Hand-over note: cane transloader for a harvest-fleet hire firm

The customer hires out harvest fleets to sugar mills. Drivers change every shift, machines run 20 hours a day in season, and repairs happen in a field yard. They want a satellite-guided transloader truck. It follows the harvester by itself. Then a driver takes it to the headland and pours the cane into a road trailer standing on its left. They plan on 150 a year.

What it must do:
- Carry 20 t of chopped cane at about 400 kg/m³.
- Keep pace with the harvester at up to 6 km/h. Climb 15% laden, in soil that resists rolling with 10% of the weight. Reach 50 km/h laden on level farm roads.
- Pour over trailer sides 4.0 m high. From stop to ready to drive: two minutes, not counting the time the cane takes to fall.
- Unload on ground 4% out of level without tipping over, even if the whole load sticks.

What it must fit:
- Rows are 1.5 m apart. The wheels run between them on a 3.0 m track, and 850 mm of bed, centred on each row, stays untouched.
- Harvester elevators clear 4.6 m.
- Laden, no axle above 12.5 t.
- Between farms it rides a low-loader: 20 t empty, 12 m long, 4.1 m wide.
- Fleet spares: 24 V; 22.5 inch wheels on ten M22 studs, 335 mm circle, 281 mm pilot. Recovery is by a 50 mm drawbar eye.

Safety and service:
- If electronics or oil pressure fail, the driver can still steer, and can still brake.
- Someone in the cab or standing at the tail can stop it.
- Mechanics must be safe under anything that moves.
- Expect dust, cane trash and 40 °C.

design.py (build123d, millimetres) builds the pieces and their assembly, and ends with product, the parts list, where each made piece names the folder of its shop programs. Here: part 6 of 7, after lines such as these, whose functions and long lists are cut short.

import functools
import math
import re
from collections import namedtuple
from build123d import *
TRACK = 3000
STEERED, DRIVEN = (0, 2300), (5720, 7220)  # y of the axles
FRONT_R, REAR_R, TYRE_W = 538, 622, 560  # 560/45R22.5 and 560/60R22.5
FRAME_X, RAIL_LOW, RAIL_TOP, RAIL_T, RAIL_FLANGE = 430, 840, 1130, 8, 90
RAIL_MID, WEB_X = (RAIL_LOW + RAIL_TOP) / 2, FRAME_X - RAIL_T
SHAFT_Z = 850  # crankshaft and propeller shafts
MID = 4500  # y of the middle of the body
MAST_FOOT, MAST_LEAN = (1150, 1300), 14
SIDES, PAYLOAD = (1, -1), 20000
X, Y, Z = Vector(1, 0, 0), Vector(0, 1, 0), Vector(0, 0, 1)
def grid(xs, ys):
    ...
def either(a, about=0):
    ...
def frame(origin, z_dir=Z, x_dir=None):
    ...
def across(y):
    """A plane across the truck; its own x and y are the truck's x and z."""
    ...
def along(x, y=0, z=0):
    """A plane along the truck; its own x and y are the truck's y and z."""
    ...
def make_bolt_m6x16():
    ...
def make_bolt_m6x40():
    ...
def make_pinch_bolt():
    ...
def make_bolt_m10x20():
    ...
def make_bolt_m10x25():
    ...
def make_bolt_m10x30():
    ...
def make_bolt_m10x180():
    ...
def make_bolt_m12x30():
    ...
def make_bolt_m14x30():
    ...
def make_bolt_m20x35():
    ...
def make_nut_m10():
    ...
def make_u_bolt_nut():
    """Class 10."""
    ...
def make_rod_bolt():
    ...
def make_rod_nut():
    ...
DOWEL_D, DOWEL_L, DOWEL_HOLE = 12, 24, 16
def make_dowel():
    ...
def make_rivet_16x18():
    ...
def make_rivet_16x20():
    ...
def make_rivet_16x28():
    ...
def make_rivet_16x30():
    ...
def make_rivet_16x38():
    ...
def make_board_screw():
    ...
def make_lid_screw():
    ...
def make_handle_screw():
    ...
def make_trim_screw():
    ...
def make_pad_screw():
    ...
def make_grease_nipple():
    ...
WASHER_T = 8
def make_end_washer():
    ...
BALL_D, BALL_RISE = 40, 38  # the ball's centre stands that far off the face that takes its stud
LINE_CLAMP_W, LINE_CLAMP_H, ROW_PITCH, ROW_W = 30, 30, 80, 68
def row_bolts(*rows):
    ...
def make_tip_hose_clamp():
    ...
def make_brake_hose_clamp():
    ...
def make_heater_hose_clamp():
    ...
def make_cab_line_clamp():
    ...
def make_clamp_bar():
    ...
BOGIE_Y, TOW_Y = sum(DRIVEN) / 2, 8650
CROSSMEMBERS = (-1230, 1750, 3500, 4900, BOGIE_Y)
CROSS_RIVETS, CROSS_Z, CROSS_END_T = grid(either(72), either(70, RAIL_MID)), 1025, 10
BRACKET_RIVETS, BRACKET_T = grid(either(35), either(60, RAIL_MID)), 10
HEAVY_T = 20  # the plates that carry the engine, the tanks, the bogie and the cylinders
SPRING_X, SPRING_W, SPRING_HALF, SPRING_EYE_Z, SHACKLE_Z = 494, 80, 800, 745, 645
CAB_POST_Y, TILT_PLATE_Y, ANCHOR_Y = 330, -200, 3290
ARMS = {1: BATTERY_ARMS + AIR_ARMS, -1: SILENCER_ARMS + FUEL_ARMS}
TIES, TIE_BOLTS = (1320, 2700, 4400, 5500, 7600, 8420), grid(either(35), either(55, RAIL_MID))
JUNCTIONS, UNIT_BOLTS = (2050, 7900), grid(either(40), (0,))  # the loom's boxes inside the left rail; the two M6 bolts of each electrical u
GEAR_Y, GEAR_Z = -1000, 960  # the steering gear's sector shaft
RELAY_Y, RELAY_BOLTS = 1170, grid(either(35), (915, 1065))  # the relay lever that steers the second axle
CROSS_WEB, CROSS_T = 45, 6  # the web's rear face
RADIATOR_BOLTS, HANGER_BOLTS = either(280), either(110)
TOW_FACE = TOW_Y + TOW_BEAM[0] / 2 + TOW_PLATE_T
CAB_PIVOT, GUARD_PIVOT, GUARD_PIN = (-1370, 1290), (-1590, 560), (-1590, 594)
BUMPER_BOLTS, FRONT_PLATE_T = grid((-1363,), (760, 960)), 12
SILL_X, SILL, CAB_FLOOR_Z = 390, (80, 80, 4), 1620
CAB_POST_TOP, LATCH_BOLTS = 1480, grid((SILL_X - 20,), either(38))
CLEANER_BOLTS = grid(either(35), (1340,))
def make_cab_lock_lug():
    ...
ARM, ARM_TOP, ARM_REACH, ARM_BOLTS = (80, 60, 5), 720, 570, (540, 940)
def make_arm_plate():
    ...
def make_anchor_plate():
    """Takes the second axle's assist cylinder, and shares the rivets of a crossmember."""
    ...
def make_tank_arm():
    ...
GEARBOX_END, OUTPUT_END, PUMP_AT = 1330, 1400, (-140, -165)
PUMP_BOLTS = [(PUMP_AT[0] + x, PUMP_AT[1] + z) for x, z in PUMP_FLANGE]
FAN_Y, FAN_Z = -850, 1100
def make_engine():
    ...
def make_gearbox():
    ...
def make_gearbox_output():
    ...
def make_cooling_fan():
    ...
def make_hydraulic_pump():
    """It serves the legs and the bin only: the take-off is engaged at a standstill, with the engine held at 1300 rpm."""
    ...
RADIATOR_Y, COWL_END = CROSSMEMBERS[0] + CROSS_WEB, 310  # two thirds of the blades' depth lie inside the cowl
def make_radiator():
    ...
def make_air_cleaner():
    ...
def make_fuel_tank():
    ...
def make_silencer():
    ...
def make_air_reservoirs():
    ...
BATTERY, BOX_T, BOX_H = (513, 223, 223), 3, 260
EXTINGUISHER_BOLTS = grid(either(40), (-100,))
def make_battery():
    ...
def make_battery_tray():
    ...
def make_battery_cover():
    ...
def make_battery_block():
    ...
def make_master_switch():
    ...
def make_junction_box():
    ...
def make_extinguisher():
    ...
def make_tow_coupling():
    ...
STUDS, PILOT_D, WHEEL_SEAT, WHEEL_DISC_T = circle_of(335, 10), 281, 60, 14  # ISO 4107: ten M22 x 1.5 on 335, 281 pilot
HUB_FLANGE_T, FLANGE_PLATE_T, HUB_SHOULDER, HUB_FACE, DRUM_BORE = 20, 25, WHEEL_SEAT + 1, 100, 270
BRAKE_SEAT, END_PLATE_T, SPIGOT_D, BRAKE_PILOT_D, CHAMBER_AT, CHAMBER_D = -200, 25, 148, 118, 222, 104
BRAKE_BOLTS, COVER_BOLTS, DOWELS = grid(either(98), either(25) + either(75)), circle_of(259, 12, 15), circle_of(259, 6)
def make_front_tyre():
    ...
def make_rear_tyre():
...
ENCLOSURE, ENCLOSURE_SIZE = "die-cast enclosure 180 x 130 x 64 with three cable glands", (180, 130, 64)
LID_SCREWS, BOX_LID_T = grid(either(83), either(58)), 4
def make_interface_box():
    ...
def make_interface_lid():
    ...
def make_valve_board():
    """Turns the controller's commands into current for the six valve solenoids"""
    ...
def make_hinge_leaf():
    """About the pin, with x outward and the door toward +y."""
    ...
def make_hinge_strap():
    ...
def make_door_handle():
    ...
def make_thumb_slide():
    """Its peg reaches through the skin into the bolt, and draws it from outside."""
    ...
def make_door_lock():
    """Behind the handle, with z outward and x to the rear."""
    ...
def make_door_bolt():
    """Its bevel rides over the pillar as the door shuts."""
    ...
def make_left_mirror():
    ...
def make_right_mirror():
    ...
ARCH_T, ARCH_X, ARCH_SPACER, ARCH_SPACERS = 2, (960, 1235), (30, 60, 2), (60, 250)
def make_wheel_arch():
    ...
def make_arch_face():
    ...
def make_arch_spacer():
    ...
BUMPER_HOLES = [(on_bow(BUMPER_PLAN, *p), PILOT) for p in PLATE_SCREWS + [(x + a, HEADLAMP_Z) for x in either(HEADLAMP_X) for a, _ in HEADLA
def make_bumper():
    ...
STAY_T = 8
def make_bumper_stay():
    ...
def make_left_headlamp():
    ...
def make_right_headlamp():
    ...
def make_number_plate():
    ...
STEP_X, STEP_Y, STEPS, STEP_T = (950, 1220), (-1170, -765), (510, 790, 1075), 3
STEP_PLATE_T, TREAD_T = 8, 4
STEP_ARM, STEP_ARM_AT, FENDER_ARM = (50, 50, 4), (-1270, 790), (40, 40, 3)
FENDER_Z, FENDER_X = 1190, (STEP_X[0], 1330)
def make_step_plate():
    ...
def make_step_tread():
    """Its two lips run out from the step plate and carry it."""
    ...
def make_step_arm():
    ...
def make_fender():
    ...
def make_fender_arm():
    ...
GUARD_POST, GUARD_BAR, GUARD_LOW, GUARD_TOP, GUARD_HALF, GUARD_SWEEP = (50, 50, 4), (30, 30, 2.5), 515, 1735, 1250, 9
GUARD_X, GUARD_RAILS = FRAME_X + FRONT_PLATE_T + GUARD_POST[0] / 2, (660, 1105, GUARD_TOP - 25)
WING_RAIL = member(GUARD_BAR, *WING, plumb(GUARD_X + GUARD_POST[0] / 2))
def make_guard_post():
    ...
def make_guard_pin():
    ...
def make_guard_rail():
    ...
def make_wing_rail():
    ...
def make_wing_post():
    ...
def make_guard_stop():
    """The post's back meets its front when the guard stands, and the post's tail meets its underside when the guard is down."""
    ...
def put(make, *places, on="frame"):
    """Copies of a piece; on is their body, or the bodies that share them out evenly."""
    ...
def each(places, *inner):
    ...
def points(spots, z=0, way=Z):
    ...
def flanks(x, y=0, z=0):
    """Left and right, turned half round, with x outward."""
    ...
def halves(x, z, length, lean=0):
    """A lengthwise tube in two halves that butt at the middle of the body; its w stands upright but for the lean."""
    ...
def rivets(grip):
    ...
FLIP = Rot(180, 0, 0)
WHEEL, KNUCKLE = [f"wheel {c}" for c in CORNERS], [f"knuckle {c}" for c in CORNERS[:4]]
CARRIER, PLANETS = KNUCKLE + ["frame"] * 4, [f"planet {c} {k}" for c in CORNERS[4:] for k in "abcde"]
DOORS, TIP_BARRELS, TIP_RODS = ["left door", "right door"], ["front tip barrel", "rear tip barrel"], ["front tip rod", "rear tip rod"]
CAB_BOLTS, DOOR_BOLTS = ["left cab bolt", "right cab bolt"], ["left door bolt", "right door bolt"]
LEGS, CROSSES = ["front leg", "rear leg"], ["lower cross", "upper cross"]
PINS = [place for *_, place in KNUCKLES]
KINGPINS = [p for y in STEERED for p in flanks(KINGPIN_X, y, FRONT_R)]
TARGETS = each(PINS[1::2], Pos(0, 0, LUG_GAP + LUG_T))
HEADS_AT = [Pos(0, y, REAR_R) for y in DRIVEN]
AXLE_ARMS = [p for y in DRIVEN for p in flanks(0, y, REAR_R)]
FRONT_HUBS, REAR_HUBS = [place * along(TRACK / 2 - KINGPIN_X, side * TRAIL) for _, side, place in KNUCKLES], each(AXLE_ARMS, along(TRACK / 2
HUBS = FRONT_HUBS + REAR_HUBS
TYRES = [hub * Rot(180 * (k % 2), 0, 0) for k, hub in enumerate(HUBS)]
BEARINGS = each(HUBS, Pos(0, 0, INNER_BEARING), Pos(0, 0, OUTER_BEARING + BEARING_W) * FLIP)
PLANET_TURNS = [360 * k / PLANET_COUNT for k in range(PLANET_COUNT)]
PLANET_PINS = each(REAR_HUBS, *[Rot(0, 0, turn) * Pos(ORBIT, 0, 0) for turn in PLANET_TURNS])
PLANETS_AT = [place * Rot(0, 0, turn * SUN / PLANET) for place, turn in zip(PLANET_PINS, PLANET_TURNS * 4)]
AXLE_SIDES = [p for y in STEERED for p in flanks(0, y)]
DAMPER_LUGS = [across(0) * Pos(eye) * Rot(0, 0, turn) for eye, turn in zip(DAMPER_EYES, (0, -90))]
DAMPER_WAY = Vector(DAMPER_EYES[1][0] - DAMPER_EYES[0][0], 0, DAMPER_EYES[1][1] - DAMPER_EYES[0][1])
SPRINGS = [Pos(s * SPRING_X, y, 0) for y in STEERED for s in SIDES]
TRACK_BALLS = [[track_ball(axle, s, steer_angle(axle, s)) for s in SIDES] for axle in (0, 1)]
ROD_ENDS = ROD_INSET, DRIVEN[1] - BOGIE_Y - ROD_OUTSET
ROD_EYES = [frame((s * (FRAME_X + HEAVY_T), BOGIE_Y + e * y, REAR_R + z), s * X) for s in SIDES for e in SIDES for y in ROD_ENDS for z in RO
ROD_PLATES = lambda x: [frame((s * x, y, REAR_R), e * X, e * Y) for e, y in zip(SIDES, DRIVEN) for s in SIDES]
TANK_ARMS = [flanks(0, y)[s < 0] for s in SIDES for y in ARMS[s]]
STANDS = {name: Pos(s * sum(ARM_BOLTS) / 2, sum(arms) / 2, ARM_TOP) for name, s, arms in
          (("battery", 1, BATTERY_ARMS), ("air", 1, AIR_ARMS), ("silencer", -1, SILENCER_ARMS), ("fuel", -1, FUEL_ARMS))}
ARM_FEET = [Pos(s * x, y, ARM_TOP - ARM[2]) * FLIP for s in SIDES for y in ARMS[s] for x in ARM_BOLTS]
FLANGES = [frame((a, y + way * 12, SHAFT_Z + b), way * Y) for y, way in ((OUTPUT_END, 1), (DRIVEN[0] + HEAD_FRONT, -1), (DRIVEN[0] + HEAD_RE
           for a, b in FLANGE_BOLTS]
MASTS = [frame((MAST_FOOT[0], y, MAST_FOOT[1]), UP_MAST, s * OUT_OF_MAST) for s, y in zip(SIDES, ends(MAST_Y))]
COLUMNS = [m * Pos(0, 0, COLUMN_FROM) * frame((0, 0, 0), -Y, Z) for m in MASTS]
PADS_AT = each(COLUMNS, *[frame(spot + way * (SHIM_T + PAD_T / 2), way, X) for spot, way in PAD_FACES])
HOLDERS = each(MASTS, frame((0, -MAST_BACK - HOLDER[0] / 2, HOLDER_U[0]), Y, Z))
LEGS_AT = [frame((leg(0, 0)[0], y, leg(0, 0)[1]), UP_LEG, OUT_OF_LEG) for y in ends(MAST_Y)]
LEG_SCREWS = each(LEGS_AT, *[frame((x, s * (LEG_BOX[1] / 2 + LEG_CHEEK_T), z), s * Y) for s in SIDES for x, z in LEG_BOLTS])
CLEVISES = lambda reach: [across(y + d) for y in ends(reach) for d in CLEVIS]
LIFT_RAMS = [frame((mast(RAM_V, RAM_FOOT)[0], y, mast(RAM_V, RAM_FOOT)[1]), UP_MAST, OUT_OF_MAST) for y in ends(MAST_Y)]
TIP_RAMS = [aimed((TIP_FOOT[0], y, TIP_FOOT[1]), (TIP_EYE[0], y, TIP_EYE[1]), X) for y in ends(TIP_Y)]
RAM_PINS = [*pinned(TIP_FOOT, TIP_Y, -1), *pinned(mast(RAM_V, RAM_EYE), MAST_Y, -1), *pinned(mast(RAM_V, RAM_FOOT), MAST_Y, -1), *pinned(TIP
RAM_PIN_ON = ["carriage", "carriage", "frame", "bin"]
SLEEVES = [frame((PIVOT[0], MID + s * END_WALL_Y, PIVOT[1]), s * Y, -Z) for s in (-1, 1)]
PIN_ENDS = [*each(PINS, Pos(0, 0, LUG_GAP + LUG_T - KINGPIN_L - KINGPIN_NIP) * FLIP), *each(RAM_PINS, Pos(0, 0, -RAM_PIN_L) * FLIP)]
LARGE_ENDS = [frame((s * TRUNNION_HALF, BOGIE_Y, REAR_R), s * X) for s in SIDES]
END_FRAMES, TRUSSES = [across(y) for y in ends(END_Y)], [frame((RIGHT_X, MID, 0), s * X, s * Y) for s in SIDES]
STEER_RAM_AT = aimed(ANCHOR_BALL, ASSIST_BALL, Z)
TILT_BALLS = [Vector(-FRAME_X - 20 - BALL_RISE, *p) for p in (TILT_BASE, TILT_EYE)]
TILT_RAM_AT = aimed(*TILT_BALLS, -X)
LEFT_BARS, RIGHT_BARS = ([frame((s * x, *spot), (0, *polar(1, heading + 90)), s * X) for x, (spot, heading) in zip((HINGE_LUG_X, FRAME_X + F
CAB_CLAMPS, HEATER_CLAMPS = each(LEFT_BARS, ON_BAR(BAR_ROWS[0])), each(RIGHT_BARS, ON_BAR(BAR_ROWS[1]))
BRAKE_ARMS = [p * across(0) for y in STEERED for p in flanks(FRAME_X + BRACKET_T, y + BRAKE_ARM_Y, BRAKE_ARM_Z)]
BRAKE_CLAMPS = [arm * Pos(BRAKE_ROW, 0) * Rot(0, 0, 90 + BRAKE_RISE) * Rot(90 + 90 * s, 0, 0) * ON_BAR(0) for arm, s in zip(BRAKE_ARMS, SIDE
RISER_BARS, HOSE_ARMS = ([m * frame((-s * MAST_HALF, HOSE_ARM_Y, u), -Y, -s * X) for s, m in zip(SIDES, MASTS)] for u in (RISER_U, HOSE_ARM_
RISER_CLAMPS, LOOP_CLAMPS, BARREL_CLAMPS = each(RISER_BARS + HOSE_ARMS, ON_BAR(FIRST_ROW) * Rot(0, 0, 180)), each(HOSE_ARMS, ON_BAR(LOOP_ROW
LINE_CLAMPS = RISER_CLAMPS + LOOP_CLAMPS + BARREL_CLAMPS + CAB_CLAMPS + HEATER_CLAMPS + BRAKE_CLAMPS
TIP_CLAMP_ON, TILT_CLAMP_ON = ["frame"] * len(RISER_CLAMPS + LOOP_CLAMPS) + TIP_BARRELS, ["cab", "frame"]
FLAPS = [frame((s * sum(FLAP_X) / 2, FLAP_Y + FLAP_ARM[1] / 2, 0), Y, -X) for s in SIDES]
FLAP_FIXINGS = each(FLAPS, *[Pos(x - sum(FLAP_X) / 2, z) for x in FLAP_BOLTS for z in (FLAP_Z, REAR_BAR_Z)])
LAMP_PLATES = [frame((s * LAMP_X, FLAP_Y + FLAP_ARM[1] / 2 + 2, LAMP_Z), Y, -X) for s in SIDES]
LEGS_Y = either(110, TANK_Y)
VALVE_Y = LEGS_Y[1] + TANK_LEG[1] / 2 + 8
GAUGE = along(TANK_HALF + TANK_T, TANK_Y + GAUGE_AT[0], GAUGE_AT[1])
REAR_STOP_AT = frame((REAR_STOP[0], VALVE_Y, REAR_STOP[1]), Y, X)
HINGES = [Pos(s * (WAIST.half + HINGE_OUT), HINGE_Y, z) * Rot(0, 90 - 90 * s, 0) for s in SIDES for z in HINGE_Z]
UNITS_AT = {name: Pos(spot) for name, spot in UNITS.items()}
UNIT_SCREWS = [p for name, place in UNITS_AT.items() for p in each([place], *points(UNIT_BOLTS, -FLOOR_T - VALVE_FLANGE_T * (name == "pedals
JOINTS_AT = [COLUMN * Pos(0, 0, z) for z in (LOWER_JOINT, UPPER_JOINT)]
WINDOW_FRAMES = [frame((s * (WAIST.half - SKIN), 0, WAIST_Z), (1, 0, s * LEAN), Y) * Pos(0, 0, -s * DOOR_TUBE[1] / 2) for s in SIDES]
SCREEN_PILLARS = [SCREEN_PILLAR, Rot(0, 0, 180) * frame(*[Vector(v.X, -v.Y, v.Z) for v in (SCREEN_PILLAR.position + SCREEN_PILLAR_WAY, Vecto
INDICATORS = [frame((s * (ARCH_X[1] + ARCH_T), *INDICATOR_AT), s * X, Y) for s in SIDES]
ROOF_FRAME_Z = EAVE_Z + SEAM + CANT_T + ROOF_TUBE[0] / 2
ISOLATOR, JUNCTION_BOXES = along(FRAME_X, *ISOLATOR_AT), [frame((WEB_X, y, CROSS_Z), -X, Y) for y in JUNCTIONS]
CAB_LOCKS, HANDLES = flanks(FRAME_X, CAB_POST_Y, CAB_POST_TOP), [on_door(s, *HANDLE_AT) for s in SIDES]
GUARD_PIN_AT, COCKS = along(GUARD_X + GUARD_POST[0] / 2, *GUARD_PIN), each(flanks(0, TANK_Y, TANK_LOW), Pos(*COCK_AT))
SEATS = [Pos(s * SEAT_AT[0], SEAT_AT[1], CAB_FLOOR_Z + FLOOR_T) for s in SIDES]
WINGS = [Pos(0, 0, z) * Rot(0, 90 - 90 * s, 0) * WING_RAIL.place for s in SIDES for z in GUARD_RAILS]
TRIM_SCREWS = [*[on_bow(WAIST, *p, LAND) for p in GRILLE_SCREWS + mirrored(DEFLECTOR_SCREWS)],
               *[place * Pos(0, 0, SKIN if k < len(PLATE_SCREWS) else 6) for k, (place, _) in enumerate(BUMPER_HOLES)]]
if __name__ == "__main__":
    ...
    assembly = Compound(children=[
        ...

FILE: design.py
        *put(make_arm_plate, *[arm * Pos(FRAME_X + HEAVY_T / 2, 0, 0) * Rot(0, 0, 180 * (k >= len(ARMS[1]))) * along(0) for k, arm in enumerate(TANK_ARMS)]),  # Arm plate
        *put(make_tank_arm, *each(TANK_ARMS, Pos(FRAME_X + HEAVY_T, 0, ARM_TOP - ARM[0] / 2) * across(0))),  # Tank arm
        *put(make_anchor_plate, along(FRAME_X + HEAVY_T / 2, ANCHOR_Y)),  # Anchor plate
        *put(make_anchor_lug, Pos(0, ANCHOR_Y, ANCHOR_BALL.Z - BALL_RISE - LUG_T / 2)),  # Anchor lug
        *put(make_rivet_16x18, *rivets(18)),  # Rivet 16x18
        *put(make_rivet_16x20, *rivets(20)),  # Rivet 16x20
        *put(make_rivet_16x28, *rivets(28)),  # Rivet 16x28
        *put(make_rivet_16x30, *rivets(30)),  # Rivet 16x30
        *put(make_rivet_16x38, *rivets(38)),  # Rivet 16x38

        *put(make_engine, Pos(0, 0, SHAFT_Z)),  # Engine
        *put(make_gearbox, Pos(0, 0, SHAFT_Z)),  # Gearbox
        *put(make_gearbox_output, Pos(0, 0, SHAFT_Z), on="propeller shaft"),  # Gearbox output
        *put(make_cooling_fan, frame((0, FAN_Y, FAN_Z), -Y)),  # Cooling fan
        *put(make_hydraulic_pump, frame((PUMP_AT[0], GEARBOX_END, SHAFT_Z + PUMP_AT[1]), Y, X)),  # Hydraulic pump
        *put(make_radiator, Pos(0, RADIATOR_Y, FAN_Z)),  # Radiator
        *put(make_air_cleaner, Pos(-FRAME_X - BRACKET_T, CAB_POST_Y, 0)),  # Air cleaner
        *put(make_fuel_tank, STANDS["fuel"]),  # Fuel tank
        *put(make_silencer, STANDS["silencer"]),  # Silencer
        *put(make_air_reservoirs, STANDS["air"]),  # Air reservoirs
        *put(make_battery_tray, STANDS["battery"]),  # Battery tray
        *put(make_battery, *[STANDS["battery"] * Pos(0, y, BOX_T) for y in either(BATTERY[1] / 2 + 0.5)]),  # Battery
        *put(make_battery_cover, STANDS["battery"]),  # Battery cover
        *put(make_battery_block, STANDS["battery"]),  # Battery block
        *put(make_master_switch, ISOLATOR),  # Master switch
        *put(make_junction_box, *JUNCTION_BOXES),  # Junction box
        *put(make_extinguisher, STANDS["battery"] * Pos(0, 0, BOX_H)),  # Extinguisher
        *put(make_tow_coupling, Pos(0, TOW_FACE, RAIL_MID)),  # Tow coupling

        *put(make_axle_beam, *[Pos(-BEAM_HALF, y, FRONT_R) for y in STEERED]),  # Axle beam
        *put(make_spring_pad, *each(AXLE_SIDES, Pos(SPRING_X, 0, BEAM_TOP + SPRING_PAD_T / 2))),  # Spring pad
        *put(make_front_bump_stop, *points(grid(either(BUMP_X), STEERED), SPRING_SEAT)),  # Front bump stop
        *put(make_damper_lug, *each(AXLE_SIDES, *DAMPER_LUGS)),  # Damper lug
        *put(make_damper, *each(AXLE_SIDES, frame((DAMPER_EYES[0][0], (HEAVY_T + DAMPER_EYE_W) / 2, DAMPER_EYES[0][1]), DAMPER_WAY, Y.cross(DAMPER_WAY)))),  # Damper
        *put(make_beam_cheek, *each(each(KINGPINS, FLIP) + KINGPINS[::2], Pos(0, 0, (BEAM[1] + CHEEK_T) / 2))),  # Beam cheek
        *put(make_sensor_cheek, *each(KINGPINS[1::2], Pos(0, 0, (BEAM[1] + CHEEK_T) / 2))),  # Sensor cheek
        *put(make_angle_sensor, *each(KINGPINS[1::2], Pos(0, 0, BEAM[1] / 2 + CHEEK_T))),  # Angle sensor
        *put(make_sensor_target, *TARGETS, on=KNUCKLE[1::2]),  # Sensor target
        *put(make_kingpin_boss, *KINGPINS),  # Kingpin boss
        *put(make_kingpin_bush, *each(KINGPINS, Pos(0, 0, BOSS_TO - BUSH_L), Pos(0, 0, BOSS_FROM + BUSH_L) * FLIP)),  # Kingpin bush
        *put(make_thrust_washer, *each(KINGPINS, Pos(0, 0, -LUG_GAP))),  # Thrust washer
        *put(make_kingpin, *each(PINS, Pos(0, 0, LUG_GAP + LUG_T)), on=KNUCKLE),  # Kingpin
        *put(make_kingpin_shim, *each(KINGPINS, Pos(0, 0, BOSS_TO)), *each(PINS, Pos(0, 0, -LUG_GAP - LUG_T) * FLIP), on=["frame"] * len(KINGPINS) + KNUCKLE),  # Kingpin shim
        *put(make_steering_lug, *each(PINS[::2], Pos(0, 0, LUG_GAP + LUG_T / 2)), on=KNUCKLE[::2]),  # Steering lug
        *put(make_upper_lug, *each(PINS[1::2], Pos(0, 0, LUG_GAP + LUG_T / 2)), on=KNUCKLE[1::2]),  # Upper lug
        *put(make_track_lug, *[p * Pos(0, 0, -LUG_GAP - LUG_T / 2) * Rot(180 * (k % 2), 0, 0) for k, p in enumerate(PINS)], on=KNUCKLE),  # Track lug
        *put(make_track_rod, *[frame(right, Z, left - right) for left, right in TRACK_BALLS], on=["track rod 1", "track rod 2"]),  # Track rod
        *put(make_track_stud, *[Pos(ball) for pair in TRACK_BALLS for ball in pair], on=KNUCKLE),  # Track stud
        *put(make_front_spring, *SPRINGS),  # Front spring
        *put(make_u_bolt, *each(SPRINGS, *[Pos(0, y, SPRING_TOP) for y in either(U_BOLT_Y)])),  # U bolt
        *put(make_spring_clamp, *each(SPRINGS, Pos(0, 0, BEAM_LOW - CLAMP_T / 2))),  # Spring clamp
        *put(make_u_bolt_nut, *each(SPRINGS, *points(grid(either(U_BOLT_R), either(U_BOLT_Y)), BEAM_LOW - CLAMP_T, -Z))),  # U bolt nut
        *put(make_steering_gear, Pos(0, GEAR_Y, GEAR_Z)),  # Steering gear
        *put(make_pitman_arm, SECTOR, on="pitman arm"),  # Pitman arm
        *put(make_steering_worm, COLUMN, on="steering worm"),  # Steering worm
        *put(make_relay_bracket, Pos(0, RELAY_Y, GEAR_Z)),  # Relay bracket
        *put(make_relay_lever, RELAY, on="relay lever"),  # Relay lever
        *put(make_relay_rod, Pos(RELAY_BALLS[0]), on="relay rod"),  # Relay rod
        *put(make_relay_stud, *[frame(ball, X) for ball in RELAY_BALLS], on=["pitman arm", "relay lever"]),  # Relay stud
        *put(make_drag_link, Pos(LEVER_BALLS[0]), on="drag link"),  # Drag link
        *put(make_rear_drag_link, Pos(LEVER_BALLS[1]), on="rear drag link"),  # Rear drag link
        *put(make_drag_stud, *[p for a, b in zip(LEVER_BALLS, ARM_BALLS) for p in (frame(a, X), Pos(b))], on=["pitman arm", KNUCKLE[0], "relay lever", KNUCKLE[2]]),  # Drag stud
        *put(make_steering_barrel, STEER_RAM_AT, on="steering barrel"),  # Steering barrel
        *put(make_steering_rod, STEER_RAM_AT * Pos(0, 0, (ASSIST_BALL - ANCHOR_BALL).length - STEER_RAM.closed), on="steering rod"),  # Steering rod
        *put(make_steering_stud, Pos(ANCHOR_BALL), Pos(ASSIST_BALL), on=["frame", KNUCKLE[2]]),  # Steering stud

        *put(make_drive_head, *HEADS_AT),  # Drive head
        *put(make_input_shaft, *each(HEADS_AT, Pos(0, 0, DROP)), on="propeller shaft"),  # Input shaft
        *put(make_bevel_pinion, *HEADS_AT, on=["pinion 3", "pinion 4"]),  # Bevel pinion
        *put(make_crown_wheel, *HEADS_AT, on=["shafts 3", "shafts 4"]),  # Crown wheel
        *put(make_propeller_shaft, Pos(0, OUTPUT_END, SHAFT_Z), on="propeller shaft"),  # Propeller shaft
        *put(make_centre_bearing, Pos(0, CENTRE_BEARING_Y, SHAFT_Z)),  # Centre bearing
        *put(make_inter_axle_shaft, Pos(0, DRIVEN[0] + HEAD_REAR, SHAFT_Z), on="propeller shaft"),  # Inter axle shaft
        *put(make_axle_tube, *each(AXLE_ARMS, Pos(HEAD_X + ARM_FLANGE_T, 0, 0))),  # Axle tube
        *put(make_axle_flange, *each(AXLE_ARMS, along(HEAD_X + ARM_FLANGE_T / 2))),  # Axle flange
        *put(make_rod_lug, *ROD_PLATES(FRAME_X + HEAVY_T / 2), *ROD_PLATES(FRAME_X - ROD_W - HEAVY_T / 2)),  # Rod lug
        *put(make_spring_seat, *each(AXLE_ARMS, Pos(BOGIE_SPRING_X, -SEAT_L / 2, (AXLE_TUBE[1] + SEAT[1]) / 2) * Rot(0, 0, 90))),  # Spring seat
        *put(make_rear_bump_stop, *each(AXLE_ARMS, Pos(BUMP_X, 0, AXLE_TUBE[1] / 2))),  # Rear bump stop
        *put(make_trunnion, along(0, BOGIE_Y, REAR_R)),  # Trunnion
        *put(make_trunnion_plate, *each(flanks(FRAME_X + HEAVY_T / 2, BOGIE_Y), along(0))),  # Trunnion plate
        *put(make_trunnion_cheek, *each(flanks(FRAME_X - ROD_W - HEAVY_T / 2, BOGIE_Y), along(0))),  # Trunnion cheek
        *put(make_bogie_spring, *flanks(BOGIE_SPRING_X, BOGIE_Y, REAR_R)),  # Bogie spring
        *put(make_reaction_rod, *[along(s * (FRAME_X - ROD_W / 2), y, REAR_R + z) for s in SIDES for y in either(sum(ROD_ENDS) / 2, BOGIE_Y) for z in ROD_HEIGHTS]),  # Reaction rod
        *put(make_rod_bolt, *ROD_EYES),  # Rod bolt
        *put(make_rod_nut, *each(ROD_EYES, Pos(0, 0, -ROD_W - 2 * HEAVY_T) * FLIP)),  # Rod nut
        *put(make_half_shaft, *each(REAR_HUBS, Pos(0, 0, HALF_SHAFT_FROM - TRACK / 2)), on=["shafts 3", "shafts 4"]),  # Half shaft
        *put(make_sun_gear, *REAR_HUBS, on=["shafts 3", "shafts 4"]),  # Sun gear
        *put(make_ring_gear, *REAR_HUBS),  # Ring gear
        *put(make_ring_carrier, *REAR_HUBS),  # Ring carrier
        *put(make_planet_gear, *PLANETS_AT, on=PLANETS),  # Planet gear
        *put(make_needle_bearing, *PLANETS_AT, on=PLANETS),  # Needle bearing
        *put(make_planet_pin, *PLANET_PINS, on=WHEEL[4:]),  # Planet pin
        *put(make_planet_washer, *each(PLANET_PINS, Pos(0, 0, TEETH_FROM - PLANET_WASHER_T / 2) * FLIP, Pos(0, 0, TEETH_TO + PLANET_WASHER_T / 2)), on=PLANETS),  # Planet washer
        *put(make_reduction_case, *REAR_HUBS, on=WHEEL[4:]),  # Reduction case
        *put(make_dowel, *each(REAR_HUBS, *points(DOWELS, HUB_FACE + DOWEL_L / 2, -Z), *points(DOWELS, COVER_SEAT - DOWEL_L / 2)), on=WHEEL[4:]),  # Dowel
        *put(make_planet_carrier, *REAR_HUBS, on=WHEEL[4:]),  # Planet carrier
        *put(make_carrier_post, *each(REAR_HUBS, *[Rot(0, 0, turn + 180 / PLANET_COUNT - 90) for turn in PLANET_TURNS]), on=WHEEL[4:]),  # Carrier post
        *put(make_carrier_ring, *each(REAR_HUBS, Pos(0, 0, CAGE_FROM - CAGE_T / 2)), on=WHEEL[4:]),  # Carrier ring
        *put(make_oil_plug, *each(REAR_HUBS, Pos(PLUG_AT)), on=WHEEL[4:]),  # Oil plug

        *put(make_spindle_plate, *each(HUBS, Pos(0, 0, BRAKE_SEAT - END_PLATE_T / 2)), on=CARRIER),  # Spindle plate
        *put(make_front_spindle, *FRONT_HUBS, on=KNUCKLE),  # Front spindle
        *put(make_rear_spindle, *REAR_HUBS),  # Rear spindle
        *put(make_brake, *HUBS, on=CARRIER),  # Brake
        *put(make_bearing_cone, *BEARINGS, on=CARRIER),  # Bearing cone
        *put(make_bearing_cup, *BEARINGS, on=WHEEL),  # Bearing cup
        *put(make_hub_seal, *each(HUBS, Pos(0, 0, -67)), on=WHEEL),  # Hub seal
        *put(make_cone_washer, *each(FRONT_HUBS, Pos(0, 0, CONE_FACE)), on=KNUCKLE),  # Cone washer
        *put(make_spindle_nut, *each(FRONT_HUBS, Pos(0, 0, FRONT_NUT)), *each(REAR_HUBS, Pos(0, 0, REAR_NUT)), on=CARRIER),  # Spindle nut
        *put(make_front_hub, *FRONT_HUBS, on=WHEEL[:4]),  # Front hub
        *put(make_rear_hub, *REAR_HUBS, on=WHEEL[4:]),  # Rear hub
        *put(make_hub_flange, *HUBS, on=WHEEL),  # Hub flange
        *put(make_hub_cap, *FRONT_HUBS, on=WHEEL[:4]),  # Hub cap
        *put(make_brake_drum, *HUBS, on=WHEEL),  # Brake drum
        *put(make_front_rim, *FRONT_HUBS, on=WHEEL[:4]),  # Front rim
        *put(make_rear_rim, *REAR_HUBS, on=WHEEL[4:]),  # Rear rim
        *put(make_front_tyre, *TYRES[:4], on=WHEEL[:4]),  # Front tyre
        *put(make_rear_tyre, *TYRES[4:], on=WHEEL[4:]),  # Rear tyre
        *put(make_wheel_nut, *each(HUBS, *points(STUDS, WHEEL_SEAT + WHEEL_DISC_T)), on=WHEEL),  # Wheel nut

        *put(make_subframe_rail, *[p for s in SIDES for p in halves(s * SUB_X, SUB_Z, SUB_HALF)]),  # Subframe rail
        *put(make_subframe_tail, *[along(s * SUB_X, SUB_TAIL, SUB_Z) for s in SIDES]),  # Subframe tail
        *put(make_subframe_cross, *[across(y) * Pos(SUB[1] - FRAME_X, SUB_Z + 20) for y in SUB_CROSSES]),  # Subframe cross
        *put(make_outrigger, *[across(y) * OUTRIGGER_BAR.place for y in ends(MAST_Y)]),  # Outrigger
        *put(make_tie_plate, *[along(s * (FRAME_X + 5), y) for s in SIDES for y in TIES]),  # Tie plate
        *put(make_mast_back, *each(MASTS, across(MAST_T / 2 - MAST_BACK))),  # Mast back
        *put(make_mast_flange, *each(MASTS, *[along(v) for v in either(MAST_HALF - MAST_T / 2)])),  # Mast flange
        *put(make_mast_tie, *each(MASTS, across(MAST_LIP - MAST_TIE_T / 2))),  # Mast tie
        *put(make_pin_holder, *HOLDERS),  # Pin holder
        *put(make_safety_pin, *each(HOLDERS, along(HOLDER_U[1] - HOLDER_U[0]))),  # Safety pin
        *put(make_mast_rib, *each(MASTS, *[Pos(0, 0, u) for u in MAST_RIBS])),  # Mast rib
        *put(make_mast_eye, *[across(y) * MAST for y in ends(MAST_Y + MAST_BACK + 6)]),  # Mast eye
        *put(make_leg_cheek, *[across(y + d) for y in ends(MAST_Y) for d in either((LEG_BOX[1] + LEG_CHEEK_T) / 2)]),  # Leg cheek
        *put(make_leg_sleeve, *LEGS_AT),  # Leg sleeve
        *put(make_leg_ram, *LEGS_AT, on=LEGS),  # Leg ram
        *put(make_mast_gusset, *[across(y) for y in ends(MAST_Y)]),  # Mast gusset
        *put(make_lift_foot, *CLEVISES(MAST_Y)),  # Lift foot
        *put(make_side_rail, *[mast_plane(SIDE_V) * Pos(y, u) for u in SIDE_RAILS for y in (MID - SIDE_HALF, MID)]),  # Side rail
        *put(make_lower_side_post, *[mast_plane(SIDE_V) * Pos(y, SIDE_GAPS[0][0]) * Rot(0, 0, 90) for y in SIDE_POSTS]),  # Lower side post
        *put(make_upper_side_post, *[mast_plane(SIDE_V) * Pos(y, SIDE_GAPS[1][0]) * Rot(0, 0, 90) for y in SIDE_POSTS]),  # Upper side post
        *put(make_upper_side_brace, *[mast_plane(SIDE_V) * turn * UPPER_BRACE.place for turn in (Pos(), Pos(2 * MID, 0) * Rot(0, 180, 0))]),  # Upper side brace
        *put(make_lower_side_brace, *[mast_plane(MAST_HALF + SIDE_POST[1] / 2) * turn * LOWER_BRACE.place for turn in (Pos(), Pos(2 * MID, 0) * Rot(0, 180, 0))]),  # Lower side brace
        *put(make_rest_pad, *[Pos(s * SUB_X, y, SUB_TOP + REST_T / 2) for s in SIDES for y in BEARERS]),  # Rest pad
        *put(make_switch_pad, along(FRAME_X + 6, SWITCH_Y)),  # Switch pad
        *put(make_bin_switch, along(FRAME_X + 12, SWITCH_Y, SWITCH_Z)),  # Bin switch
        *put(make_tank_leg, *[across(y) * Pos(s * SUB_X, SUB_TOP) * Rot(0, 0, 90) for s in SIDES for y in LEGS_Y]),  # Tank leg
        *put(make_tank_shell, *flanks(0, TANK_Y)),  # Tank shell
        *put(make_tank_end, along(-TANK_HALF - TANK_T / 2, TANK_Y)),  # Tank end
        *put(make_gauge_end, along(TANK_HALF + TANK_T / 2, TANK_Y)),  # Gauge end
        *put(make_level_gauge, GAUGE),  # Level gauge
        *put(make_tank_lid, Pos(0, TANK_Y, TANK_TOP + LID_T / 2)),  # Tank lid
        *put(make_tank_cock, *COCKS),  # Tank cock
        *put(make_tank_hood, Pos(0, TANK_Y, 0)),  # Tank hood
        *put(make_oil_filter, Pos(FILTER_X, TANK_Y, TANK_TOP + LID_T)),  # Oil filter
        *put(make_valve_plate, across(VALVE_Y - 4)),  # Valve plate
        *put(make_valve_block, Pos(0, VALVE_Y, 0)),  # Valve block
        *put(make_flap_arm, *[frame((s * FRAME_X, FLAP_Y, FLAP_Z), -Y, s * X) for s in SIDES]),  # Flap arm
        *put(make_bar_hanger, *[across(FLAP_Y) * Pos(s * BAR_HANGER_X, REAR_BAR_Z + FLAP_ARM[0] / 2) * Rot(0, 0, 90) for s in SIDES]),  # Bar hanger
        *put(make_rear_bar, across(FLAP_Y) * Pos(-FLAP_X[1], REAR_BAR_Z)),  # Rear bar
        *put(make_mudflap, *each(FLAPS, Pos(0, 0, FLAP_T / 2))),  # Mudflap
        *put(make_flap_strip, *each(FLAPS, *[Pos(0, z, FLAP_T + 2) for z in (FLAP_Z, REAR_BAR_Z)])),  # Flap strip
        *put(make_lamp_plate, *LAMP_PLATES),  # Lamp plate
        *put(make_tail_lamp, *each(LAMP_PLATES, Pos(0, 0, 2))),  # Tail lamp

        *put(make_lift_column, *COLUMNS, on="carriage"),  # Lift column
        *put(make_wear_pad, *PADS_AT, on="carriage"),  # Wear pad
        *put(make_pad_shim, *each(PADS_AT, Pos(0, 0, -(PAD_T + SHIM_T) / 2)), on="carriage"),  # Pad shim
        *put(make_pad_screw, *each(PADS_AT, *[Pos(x, 0, PAD_T / 2 - PAD_SINK / 2 + 11.2) for x in PAD_SCREWS]), on="carriage"),  # Pad screw
        *put(make_column_cap, *each(MASTS, Pos(0, 0, COLUMN_TO + CAP_T / 2)), on="carriage"),  # Column cap
        *put(make_head_plate, *each(CLEVISES(MAST_Y), MAST), on="carriage"),  # Head plate
        *put(make_head_web, *[mast_plane(HEAD_WEB_V) * Pos(y, COLUMN_TO + CAP_T) for y in ends(MAST_Y)], on="carriage"),  # Head web
        *put(make_lower_carriage_tube, *halves(*mast(0, LOW_U), LOW_HALF, MAST_LEAN), on="carriage"),  # Lower carriage tube
        *put(make_upper_carriage_tube, *halves(*mast(0, TOP_U), CARRIAGE_HALF, MAST_LEAN), on="carriage"),  # Upper carriage tube
        *put(make_carriage_strut, *[mast_plane(0) * Pos(y, STRUT_GAP[0]) * Rot(0, 0, 90) for y in STRUTS], on="carriage"),  # Carriage strut
        *put(make_carriage_diagonal, *[mast_plane(0) * Pos(y, 0) * Rot(0, 180 * (k % 2), 0) * DIAGONAL.place for k, y in enumerate(STRUTS[j] for j in (0, 2, 2, 4))],
            on="carriage"),  # Carriage diagonal
        *put(make_inner_tip_foot, *[across(y) * MAST * Pos(0, LOW_U) for y in ends(TIP_Y + CLEVIS[0])], on="carriage"),  # Inner tip foot
        *put(make_outer_tip_foot, *[across(y) * MAST * Pos(0, LOW_U) for y in ends(TIP_Y + CLEVIS[1])], on="carriage"),  # Outer tip foot
        *put(make_tip_beam, *[mast_plane(0) * Pos(y, LOW_U) for y in (MID - CARRIAGE_HALF, MID + TIP_BEAM_FROM)], on="carriage"),  # Tip beam
        *put(make_lift_barrel, *LIFT_RAMS),  # Lift barrel
        *put(make_lift_rod, *LIFT_RAMS, on="carriage"),  # Lift rod
        *put(make_tip_barrel, *TIP_RAMS, on=TIP_BARRELS),  # Tip barrel
        *put(make_tip_rod, *each(TIP_RAMS, Pos(0, 0, math.dist(TIP_FOOT, TIP_EYE) - TIP_RAM.closed)), on=TIP_RODS),  # Tip rod
        *put(make_cylinder_pin, *RAM_PINS, on=RAM_PIN_ON),  # Cylinder pin
        *put(make_pivot_boss, *SLEEVES, on="carriage"),  # Pivot boss
        *put(make_pivot_shim, *each(SLEEVES, Pos(0, 0, PIVOT_BOSS_TO + PIVOT_SHIM_T / 2)), on="carriage"),  # Pivot shim
        *put(make_pivot_pin, *SLEEVES, on="carriage"),  # Pivot pin
        *put(make_pivot_ball, *each(SLEEVES, Pos(0, 0, BALL_AT)), on="carriage"),  # Pivot ball

        *put(make_pin_shim, *each(RAM_PINS, Pos(0, 0, -CLEVIS_W) * FLIP), on=RAM_PIN_ON),  # Pin shim
        *put(make_end_washer, *PIN_ENDS, on=KNUCKLE + [body for body in RAM_PIN_ON for _ in SIDES]),  # End washer
        *put(make_large_end_washer, *each(LARGE_ENDS, Pos(0, 0, TRUNNION_WASHER_T / 2))),  # Large end washer
        *put(make_bolt_m20x35, *each(PIN_ENDS, Pos(0, 0, WASHER_T)), *LEG_SCREWS,
            on=KNUCKLE + [body for body in RAM_PIN_ON for _ in SIDES] + ["frame"] * len(LEG_SCREWS)),  # Bolt M20x35

        *put(make_bin_sill, *halves(RIGHT_X, FLOOR_Z - SILL_TUBE[0] / 2, RIM_HALF_L), on="bin"),  # Bin sill
        *put(make_floor_bearer, *[across(y) * Pos(RIGHT_IN, FLOOR_LOW - BEARER[0] / 2) for y in BEARERS], on="bin"),  # Floor bearer
        *put(make_bin_floor, *[Pos(0, y, FLOOR_Z - SHEET_T / 2) for y in ends(BIN_HALF / 2)], on="bin"),  # Bin floor
        *put(make_bin_wall, *[across(y) for y in ends(BIN_HALF / 2)], on="bin"),  # Bin wall
        *put(make_band_end, *[across(y) for y in ends(TIP_Y)], on="bin"),  # Band end
        *put(make_wall_rib, *[across(y) * WALL_RIB.place for y in BEARERS], on="bin"),  # Wall rib
        *put(make_shelf_rib, *[across(y) * SHELF_RIB.place for y in BAND_RIBS], on="bin"),  # Shelf rib
        *put(make_band_rib, *[across(y) * BAND_RIB.place for y in BAND_RIBS], on="bin"),  # Band rib
        *put(make_rim_rail, *[p for x, z in ((RIGHT_X, BELT_Z), (RIM_RIGHT_X, RIM_Z), (RIM_LEFT_X, RIM_Z)) for p in halves(x, z, RIM_HALF_L)], on="bin"),  # Rim rail
        *put(make_right_post, *[across(y) * Pos(RIGHT_X, FLOOR_Z) * Rot(0, 0, 90) for y in RIGHT_POSTS], on="bin"),  # Right post
        *put(make_side_diagonal, *each(TRUSSES, *[Pos(k * END_Y / 3, 0) * SIDE_DIAGONAL.place for k in (0, 1)]), on="bin"),  # Side diagonal
        *put(make_side_strut, *each(TRUSSES, SIDE_STRUT.place), on="bin"),  # Side strut
        *put(make_flare_post, *[across(y) * FLARE_POST.place for y in RIGHT_POSTS], on="bin"),  # Flare post
        *put(make_flare_sheet, *[across(y) for y in ends(END_IN / 2 - 2)], on="bin"),  # Flare sheet
        *put(make_side_mesh, *[along(RIGHT_IN + MESH_T / 2, MID + k * END_IN / 6) for k in range(-5, 6, 2)], on="bin"),  # Side mesh
        *put(make_end_wall, *[across(y) for y in ends(BIN_HALF + END_WALL_T / 2)], on="bin"),  # End wall
        *put(make_end_beam, *[across(y) * END_BEAM.place for y in ends(BIN_HALF - END_BEAM.section[1] / 2)], on="bin"),  # End beam
        *put(make_bay_sheet, *[across(y) for y in ends((END_IN + END_WALL_Y) / 2)], on="bin"),  # Bay sheet
        *put(make_bay_rail, *each(END_FRAMES, BAY_RAIL.place), on="bin"),  # Bay rail
        *put(make_bay_post, *each(END_FRAMES, BAY_POST.place), on="bin"),  # Bay post
        *put(make_end_post, *each(END_FRAMES, END_POST.place), on="bin"),  # End post
        *put(make_end_rim, *each(END_FRAMES, END_RIM.place), on="bin"),  # End rim
        *put(make_right_belt, *each(END_FRAMES, RIGHT_BELT.place), on="bin"),  # Right belt
        *put(make_left_belt, *each(END_FRAMES, LEFT_BELT.place), on="bin"),  # Left belt
        *put(make_end_brace, *each(END_FRAMES, END_BRACE.place), on="bin"),  # End brace
        *put(make_crest_post, *each(END_FRAMES, *[Pos(x, RIM_TOP) * Rot(0, 0, 90) for x in CREST_POSTS]), on="bin"),  # Crest post
        *put(make_crest_rail, *each(END_FRAMES, CREST_RAIL.place), on="bin"),  # Crest rail
        *put(make_right_crest, *each(END_FRAMES, RIGHT_CREST.place), on="bin"),  # Right crest
        *put(make_left_crest, *each(END_FRAMES, LEFT_CREST.place), on="bin"),  # Left crest
        *put(make_crest_sheet, *[across(y) for y in ends(END_IN - 1)], on="bin"),  # Crest sheet
        *put(make_end_mesh, *[across(y) for y in ends(END_IN - MESH_T / 2)], on="bin"),  # End mesh
        *put(make_bin_cheek, *[across(MID + s * (TIP_Y + d)) * LEVER for s in (-1, 1) for d in CLEVIS], on="bin"),  # Bin cheek
        *put(make_cheek_spacer, *[across(y + CLEVIS_GAP / 2) * LEVER * frame((-TIP_LEVER / 2 + 20, 140, 0), -Y, Z) for y in ends(TIP_Y)], on="bin"),  # Cheek spacer
        *put(make_pivot_sleeve, *SLEEVES, on="bin"),  # Pivot sleeve
        *put(make_pivot_race, *each(SLEEVES, Pos(0, 0, BALL_AT)), on="bin"),  # Pivot race
        *put(make_grease_nipple, *each(KINGPINS, frame(KINGPIN_GREASE[0]["from"], Y)), *each(SLEEVES, frame(PIVOT_GREASE[0]["from"], X)), on=["frame", "frame", "bin"]),  # Grease nipple

        *put(make_cab_floor, Pos(), on="cab"),  # Cab floor
        *put(make_cab_sill, *[along(s * SILL_X, SILL_FROM, CAB_FLOOR_Z - SILL[0] / 2) for s in SIDES], on="cab"),  # Cab sill
        *put(make_floor_beam, *[p * across(0) for y in FLOOR_BEAMS for p in flanks(SILL_X + SILL[0] / 2, y, CAB_FLOOR_Z - FLOOR_BEAM[0] / 2)], on="cab"),  # Floor beam
        *put(make_cab_lock_lug, *each(CAB_LOCKS, along(SILL_X - FRAME_X)), on="cab"),  # Cab lock lug
        *put(make_hinge_post, *[frame((s * (WAIST.half - SKIN - HINGE_POST[0] / 2), HINGE_POST_Y, HINGE_POST_Z[0]), Y, Z) for s in SIDES], on="cab"),  # Hinge post
        *put(make_screen_pillar, *SCREEN_PILLARS, on="cab"),  # Screen pillar
        *put(make_roof_rail, *[along(s * ROOF_RAIL_X, ROOF_RAIL_Y[0], ROOF_FRAME_Z) for s in SIDES], on="cab"),  # Roof rail
        *put(make_roof_bow, *[Pos(ROOF_TUBE[0] / 2 - ROOF_RAIL_X, y, ROOF_FRAME_Z) for y in (ROOF_RAIL_Y[0] + ROOF_TUBE[0] / 2, PILLAR_Y)], on="cab"),  # Roof bow
        *put(make_grommet, Pos(*LOOM_HOLE, CAB_FLOOR_Z), on="cab"),  # Grommet
        *put(make_cab_hinge_lug, *[along(s * (HINGE_LUG_X - HINGE_LUG_T / 2)) for s in SIDES], on="cab"),  # Cab hinge lug
        *put(make_cab_shim, *[frame((s * FRAME_X, *CAB_PIVOT), -s * X) for s in SIDES]),  # Cab shim
        *put(make_tilt_lug, along(-FRAME_X - 10), on="cab"),  # Tilt lug
        *put(make_front_panel, Pos(), on="cab"),  # Front panel
        *put(make_screen_header, Pos(), on="cab"),  # Screen header
        *put(make_rear_panel, Pos(), on="cab"),  # Rear panel
        *put(make_cant_rail, Pos(0, 0, EAVE_Z + SEAM + CANT_T / 2), on="cab"),  # Cant rail
        *put(make_roof, Pos(), on="cab"),  # Roof
        *put(make_pillar_foot, *flanks(WAIST.half - SKIN, PILLAR_Y, CAB_FLOOR_Z + FLOOR_T + PILLAR_FOOT[2] / 2), on="cab"),  # Pillar foot
        *put(make_lower_pillar, *each(flanks(0, PILLAR_Y), across(0) * LOWER_PILLAR.place), on="cab"),  # Lower pillar
        *put(make_upper_pillar, *each(flanks(0, PILLAR_Y), across(0) * UPPER_PILLAR.place), on="cab"),  # Upper pillar
        *put(make_dash_shelf, Pos(0, 0, DASH_Z), on="cab"),  # Dash shelf
        *put(make_dashboard, Pos(0, DASH_Y, DASH_Z + SEAM), on="cab"),  # Dashboard
        *put(make_wheel_arch, *[Pos(s * sum(ARCH_X) / 2, 0, 0) for s in SIDES], on="cab"),  # Wheel arch
        *put(make_arch_face, *[along(s * (ARCH_X[1] + ARCH_T / 2)) for s in SIDES], on="cab"),  # Arch face
        *put(make_arch_spacer, *[p * across(0) for y in ARCH_SPACERS for p in flanks(ARCH_X[0], y, CAB_FLOOR_Z - ARCH_SPACER[0] / 2)], on="cab"),  # Arch spacer
        *put(make_indicator, *INDICATORS, on="cab"),  # Indicator
        *put(make_seat, *SEATS, on="cab"),  # Seat
        *put(make_steering_column, Pos(COLUMN_FOOT), on="cab"),  # Steering column
        *put(make_steering_wheel, COLUMN, on="steering wheel"),  # Steering wheel
        *put(make_steering_cross, *JOINTS_AT, on=CROSSES),  # Steering cross
        *put(make_steering_shaft, COLUMN, on="steering shaft"),  # Steering shaft
        *put(make_steering_tube, COLUMN, on="steering tube"),  # Steering tube
        *put(make_steering_yoke, COLUMN, on="steering worm"),  # Steering yoke
        *put(make_pinch_bolt, COLUMN * frame(PINCH_AT, X), on="steering worm"),  # Pinch bolt
        *put(make_display, UNITS_AT["display"], on="cab"),  # Display
        *put(make_fuse_box, UNITS_AT["fuses"], on="cab"),  # Fuse box
        *put(make_pedals, UNITS_AT["pedals"], on="cab"),  # Pedals
        *put(make_foot_valve, UNITS_AT["pedals"], on="cab"),  # Foot valve
        *put(make_parking_valve, UNITS_AT["parking"], on="cab"),  # Parking valve
        *put(make_climate_unit, UNITS_AT["climate"], on="cab"),  # Climate unit
        *put(make_stop_button, UNITS_AT["stop"], REAR_STOP_AT, on=["cab", "frame"]),  # Stop button
        *put(make_navigation_controller, UNITS_AT["controller"], on="cab"),  # Navigation controller
        *put(make_interface_box, UNITS_AT["interface"], on="cab"),  # Interface box
        *put(make_interface_lid, UNITS_AT["interface"], on="cab"),  # Interface lid
        *put(make_lid_screw, *each([UNITS_AT["interface"]], *points(LID_SCREWS, ENCLOSURE_SIZE[2] + BOX_LID_T)), on="cab"),  # Lid screw
        *put(make_valve_board, UNITS_AT["interface"] * Pos(0, 0, BOARD_Z), on="cab"),  # Valve board
        *put(make_board_screw, *each([UNITS_AT["interface"]], *points(BOARD_HOLES, BOARD_Z + BOARD_T)), on="cab"),  # Board screw
        *put(make_windscreen_seal, Pos(), on="cab"),  # Windscreen seal
        *put(make_windscreen, Pos(), on="cab"),  # Windscreen
        *put(make_rear_window, Pos(), on="cab"),  # Rear window
        *put(make_wiper, *[on_bow(WAIST, x, WIPER_Z, SEAL_T) for x in WIPERS], on="cab"),  # Wiper
        *put(make_wiper_motor, *[on_bow(WAIST, x, WIPER_Z, -SKIN) * FLIP for x in WIPERS], on="cab"),  # Wiper motor
        *put(make_grille, Pos(), on="cab"),  # Grille
        *put(make_left_deflector, Pos(), on="cab"),  # Left deflector
        *put(make_right_deflector, Pos(), on="cab"),  # Right deflector
        *put(make_visor, Pos(), on="cab"),  # Visor
        *put(make_work_lamp, *points(ROOF_LAMPS, ROOF_Z + SKIN), on="cab"),  # Work lamp
        *put(make_antenna, *points(ANTENNAS, ROOF_Z), on="cab"),  # Antenna
        *put(make_left_marker, Pos(), on="cab"),  # Left marker
        *put(make_right_marker, Pos(), on="cab"),  # Right marker
        *put(make_hinge_leaf, *HINGES, on="cab"),  # Hinge leaf
        *put(make_hinge_strap, *HINGES, on=DOORS),  # Hinge strap
        *put(make_left_door, Pos(), on=DOORS[0]),  # Left door
        *put(make_right_door, Pos(), on=DOORS[1]),  # Right door
        *put(make_door_liner, *flanks(WAIST.half - SKIN, DOOR_BOX_Y), on=DOORS),  # Door liner
        *put(make_hinge_stile, *each(flanks(0, STILE_Y), across(0) * HINGE_STILE.place), on=DOORS),  # Hinge stile
        *put(make_window_sill, *each(WINDOW_FRAMES, WINDOW_SILL.place), on=DOORS),  # Window sill
        *put(make_front_stile, *each(WINDOW_FRAMES, FRONT_STILE.place), on=DOORS),  # Front stile
        *put(make_rear_stile, *each(WINDOW_FRAMES, REAR_STILE.place), on=DOORS),  # Rear stile
        *put(make_window_head, *[on_door(s, WINDOW_HEAD_Y, MIRROR_ROOTS[1][1]) * Pos(0, 0, -SKIN - DOOR_TUBE[1] / 2) for s in SIDES], on=DOORS),  # Window head
        *put(make_left_door_seal, Pos(), on="cab"),  # Left door seal
        *put(make_right_door_seal, Pos(), on="cab"),  # Right door seal
        *put(make_left_window_seal, Pos(), on=DOORS[0]),  # Left window seal
        *put(make_right_window_seal, Pos(), on=DOORS[1]),  # Right window seal
        *put(make_left_door_glass, Pos(), on=DOORS[0]),  # Left door glass
        *put(make_right_door_glass, Pos(), on=DOORS[1]),  # Right door glass
        *put(make_door_handle, *HANDLES, on=DOORS),  # Door handle
        *put(make_thumb_slide, *HANDLES, on=DOOR_BOLTS),  # Thumb slide
        *put(make_handle_screw, *each(HANDLES, *points(HANDLE_BOLTS, 6)), on=DOORS),  # Handle screw
        *put(make_door_lock, *HANDLES, on=DOORS),  # Door lock
        *put(make_door_bolt, *HANDLES, on=DOOR_BOLTS),  # Door bolt
        *put(make_left_mirror, Pos(), on=DOORS[0]),  # Left mirror
        *put(make_right_mirror, Pos(), on=DOORS[1]),  # Right mirror
        *put(make_tilt_barrel, TILT_RAM_AT, on="tilt barrel"),  # Tilt barrel
        *put(make_tilt_rod, TILT_RAM_AT * Pos(0, 0, (TILT_BALLS[1] - TILT_BALLS[0]).length - TILT_RAM.closed), on="tilt rod"),  # Tilt rod
        *put(make_tilt_stud, *[frame(ball, -X) for ball in TILT_BALLS], on=["frame", "cab"]),  # Tilt stud

        *put(make_bumper, Pos()),  # Bumper
        *put(make_bumper_stay, *[along(s * (FRAME_X - STAY_T / 2)) for s in SIDES]),  # Bumper stay
        *put(make_left_headlamp, Pos()),  # Left headlamp
        *put(make_right_headlamp, Pos()),  # Right headlamp
        *put(make_number_plate, Pos()),  # Number plate
        *put(make_step_arm, *flanks(FRAME_X + FRONT_PLATE_T, *STEP_ARM_AT)),  # Step arm
        *put(make_step_plate, *[along(s * (STEP_X[0] - STEP_PLATE_T / 2)) for s in SIDES]),  # Step plate
        *put(make_step_tread, *[Pos(s * sum(STEP_X) / 2, sum(STEP_Y) / 2, z) for s in SIDES for z in STEPS]),  # Step tread
        *put(make_fender, *[Pos(s * sum(FENDER_X) / 2, 0, 0) for s in SIDES]),  # Fender
        *put(make_fender_arm, *flanks(FRAME_X + BRACKET_T, CAB_POST_Y, FENDER_Z + (STEP_T + FENDER_ARM[0]) / 2)),  # Fender arm
        *put(make_guard_stop, *[along(s * (FRAME_X + FRONT_PLATE_T + 12.5), GUARD_PIVOT[0] + GUARD_POST[0] / 2, GUARD_PIVOT[1] + GUARD_POST[0] / 2) for s in SIDES]),  # Guard stop
        *put(make_guard_post, *[along(s * GUARD_X, GUARD_PIVOT[0], GUARD_LOW) * Rot(0, 0, 90) for s in SIDES], on="guard"),  # Guard post
        *put(make_guard_pin, GUARD_PIN_AT, on="guard pin"),  # Guard pin
        *put(make_guard_rail, *[Pos(GUARD_POST[0] / 2 - GUARD_X, GUARD_PIVOT[0], z) for z in GUARD_RAILS[::2]], on="guard"),  # Guard rail
        *put(make_wing_rail, *WINGS, on="guard"),  # Wing rail
        *put(make_wing_post, *[wing * frame((WING_RAIL.length + GUARD_BAR[0] / 2, 0, -s * GUARD_BAR[0] / 2), Y, s * Z) for s, wing in zip(SIDES, WINGS[::3])], on="guard"),  # Wing post

        *put(make_riser_bar, *RISER_BARS),  # Riser bar
        *put(make_mast_hose_arm, *HOSE_ARMS),  # Mast hose arm
        *put(make_brake_hose_arm, *BRAKE_ARMS),  # Brake hose arm
        *put(make_clamp_bar, *LEFT_BARS, *RIGHT_BARS, on=TILT_CLAMP_ON * 2),  # Clamp bar
        *put(make_tip_hose_clamp, *RISER_CLAMPS, *LOOP_CLAMPS, *BARREL_CLAMPS, on=TIP_CLAMP_ON),  # Tip hose clamp
        *put(make_brake_hose_clamp, *BRAKE_CLAMPS),  # Brake hose clamp
        *put(make_cab_line_clamp, *CAB_CLAMPS, on=TILT_CLAMP_ON),  # Cab line clamp
        *put(make_heater_hose_clamp, *HEATER_CLAMPS, on=TILT_CLAMP_ON),  # Heater hose clamp
        *put(make_bolt_m6x40, *each(LINE_CLAMPS, *points(row_bolts(0), LINE_CLAMP_H)), *each(CAB_CLAMPS, *points(row_bolts(ROW_PITCH)[1:], LINE_CLAMP_H)),
            on=[body for body in TIP_CLAMP_ON + TILT_CLAMP_ON * 2 + ["frame"] * len(BRAKE_CLAMPS) for _ in SIDES] + TILT_CLAMP_ON),  # Bolt M6x40

        *put(make_trim_screw, *TRIM_SCREWS, on=["cab"] * 9 + ["frame"] * len(BUMPER_HOLES)),  # Trim screw

        *put(make_bolt_m6x16, *each(KINGPINS[1::2], *points(SENSOR_BOLTS, BEAM[1] / 2 + CHEEK_T + 8)), *each(LAMP_PLATES, *points([t["from"] for t in TAIL_THREADS], -2, -Z)),
            *each([ISOLATOR, *JUNCTION_BOXES, REAR_STOP_AT], *points(UNIT_BOLTS, -RAIL_T, -Z)), *UNIT_SCREWS, *each(TARGETS, *points(TARGET_BOLTS, TARGET_FOOT)),
            on=["frame"] * 8 + ["cab"] * len(UNITS) + KNUCKLE[1::2]),  # Bolt M6x16
        *put(make_bolt_m10x20, *each([Pos(COLUMN_FOOT)], *points(COLUMN_BOLTS, -FLOOR_T, -Z)),
            *[on_door(s, *p) * Pos(0, 0, -SKIN - DOOR_TUBE[2]) * FLIP for s in SIDES for p in MIRROR_ROOTS],
            *each([STANDS["battery"]], *points(EXTINGUISHER_BOLTS, BOX_H - BOX_T, -Z)), *[Pos(FILTER_X + x, TANK_Y + y, TANK_TOP + 20) for x, y in FILTER_BOLTS],
            on=["cab"] * 2 + DOORS + ["frame"] * 2),  # Bolt M10x20
        *put(make_bolt_m10x25, *each(flanks(0, CAB_POST_Y), *points(LATCH_BOLTS, CAB_POST_TOP - BRACKET_T, -Z)), *[along(-FRAME_X, CAB_POST_Y + y, z) for y, z in CLEANER_BOLTS],
            *[frame((x, VALVE_Y - 8, z), -Y) for x, z in VALVE_BOLTS], *each(SEATS, *points(SEAT_BOLTS, -FLOOR_T - FLOOR_BEAM[2], -Z)), on=["frame"] * 5 + ["cab"] * 4),  # Bolt M10x25
        *put(make_bolt_m10x30, *each(FLAP_FIXINGS, Pos(0, 0, FLAP_T + 4)), *each(SLEEVES, *points(PIVOT_BOLTS, PIVOT_FLANGE + PIVOT_FLANGE_T)), on=["frame", "carriage"]),  # Bolt M10x30
        *put(make_nut_m10, *each(FLAP_FIXINGS, Pos(0, 0, -FLAP_ARM[2]) * FLIP)),  # Nut M10
        *put(make_bolt_m10x180, *each(REAR_HUBS, *points(COVER_BOLTS, COVER_FACE)), on=WHEEL[4:]),  # Bolt M10x180
        *put(make_bolt_m12x30, *ARM_FEET, *[frame((x, GEARBOX_END + 15, SHAFT_Z + z), Y) for x, z in PUMP_BOLTS],
            *[frame((x, CROSSMEMBERS[k] + CROSS_WEB - CROSS_T, CROSS_Z), -Y) for k, xs in ((0, RADIATOR_BOLTS), (2, HANGER_BOLTS)) for x in xs]),  # Bolt M12x30
        *put(make_bolt_m14x30, *FLANGES, on="propeller shaft"),  # Bolt M14x30
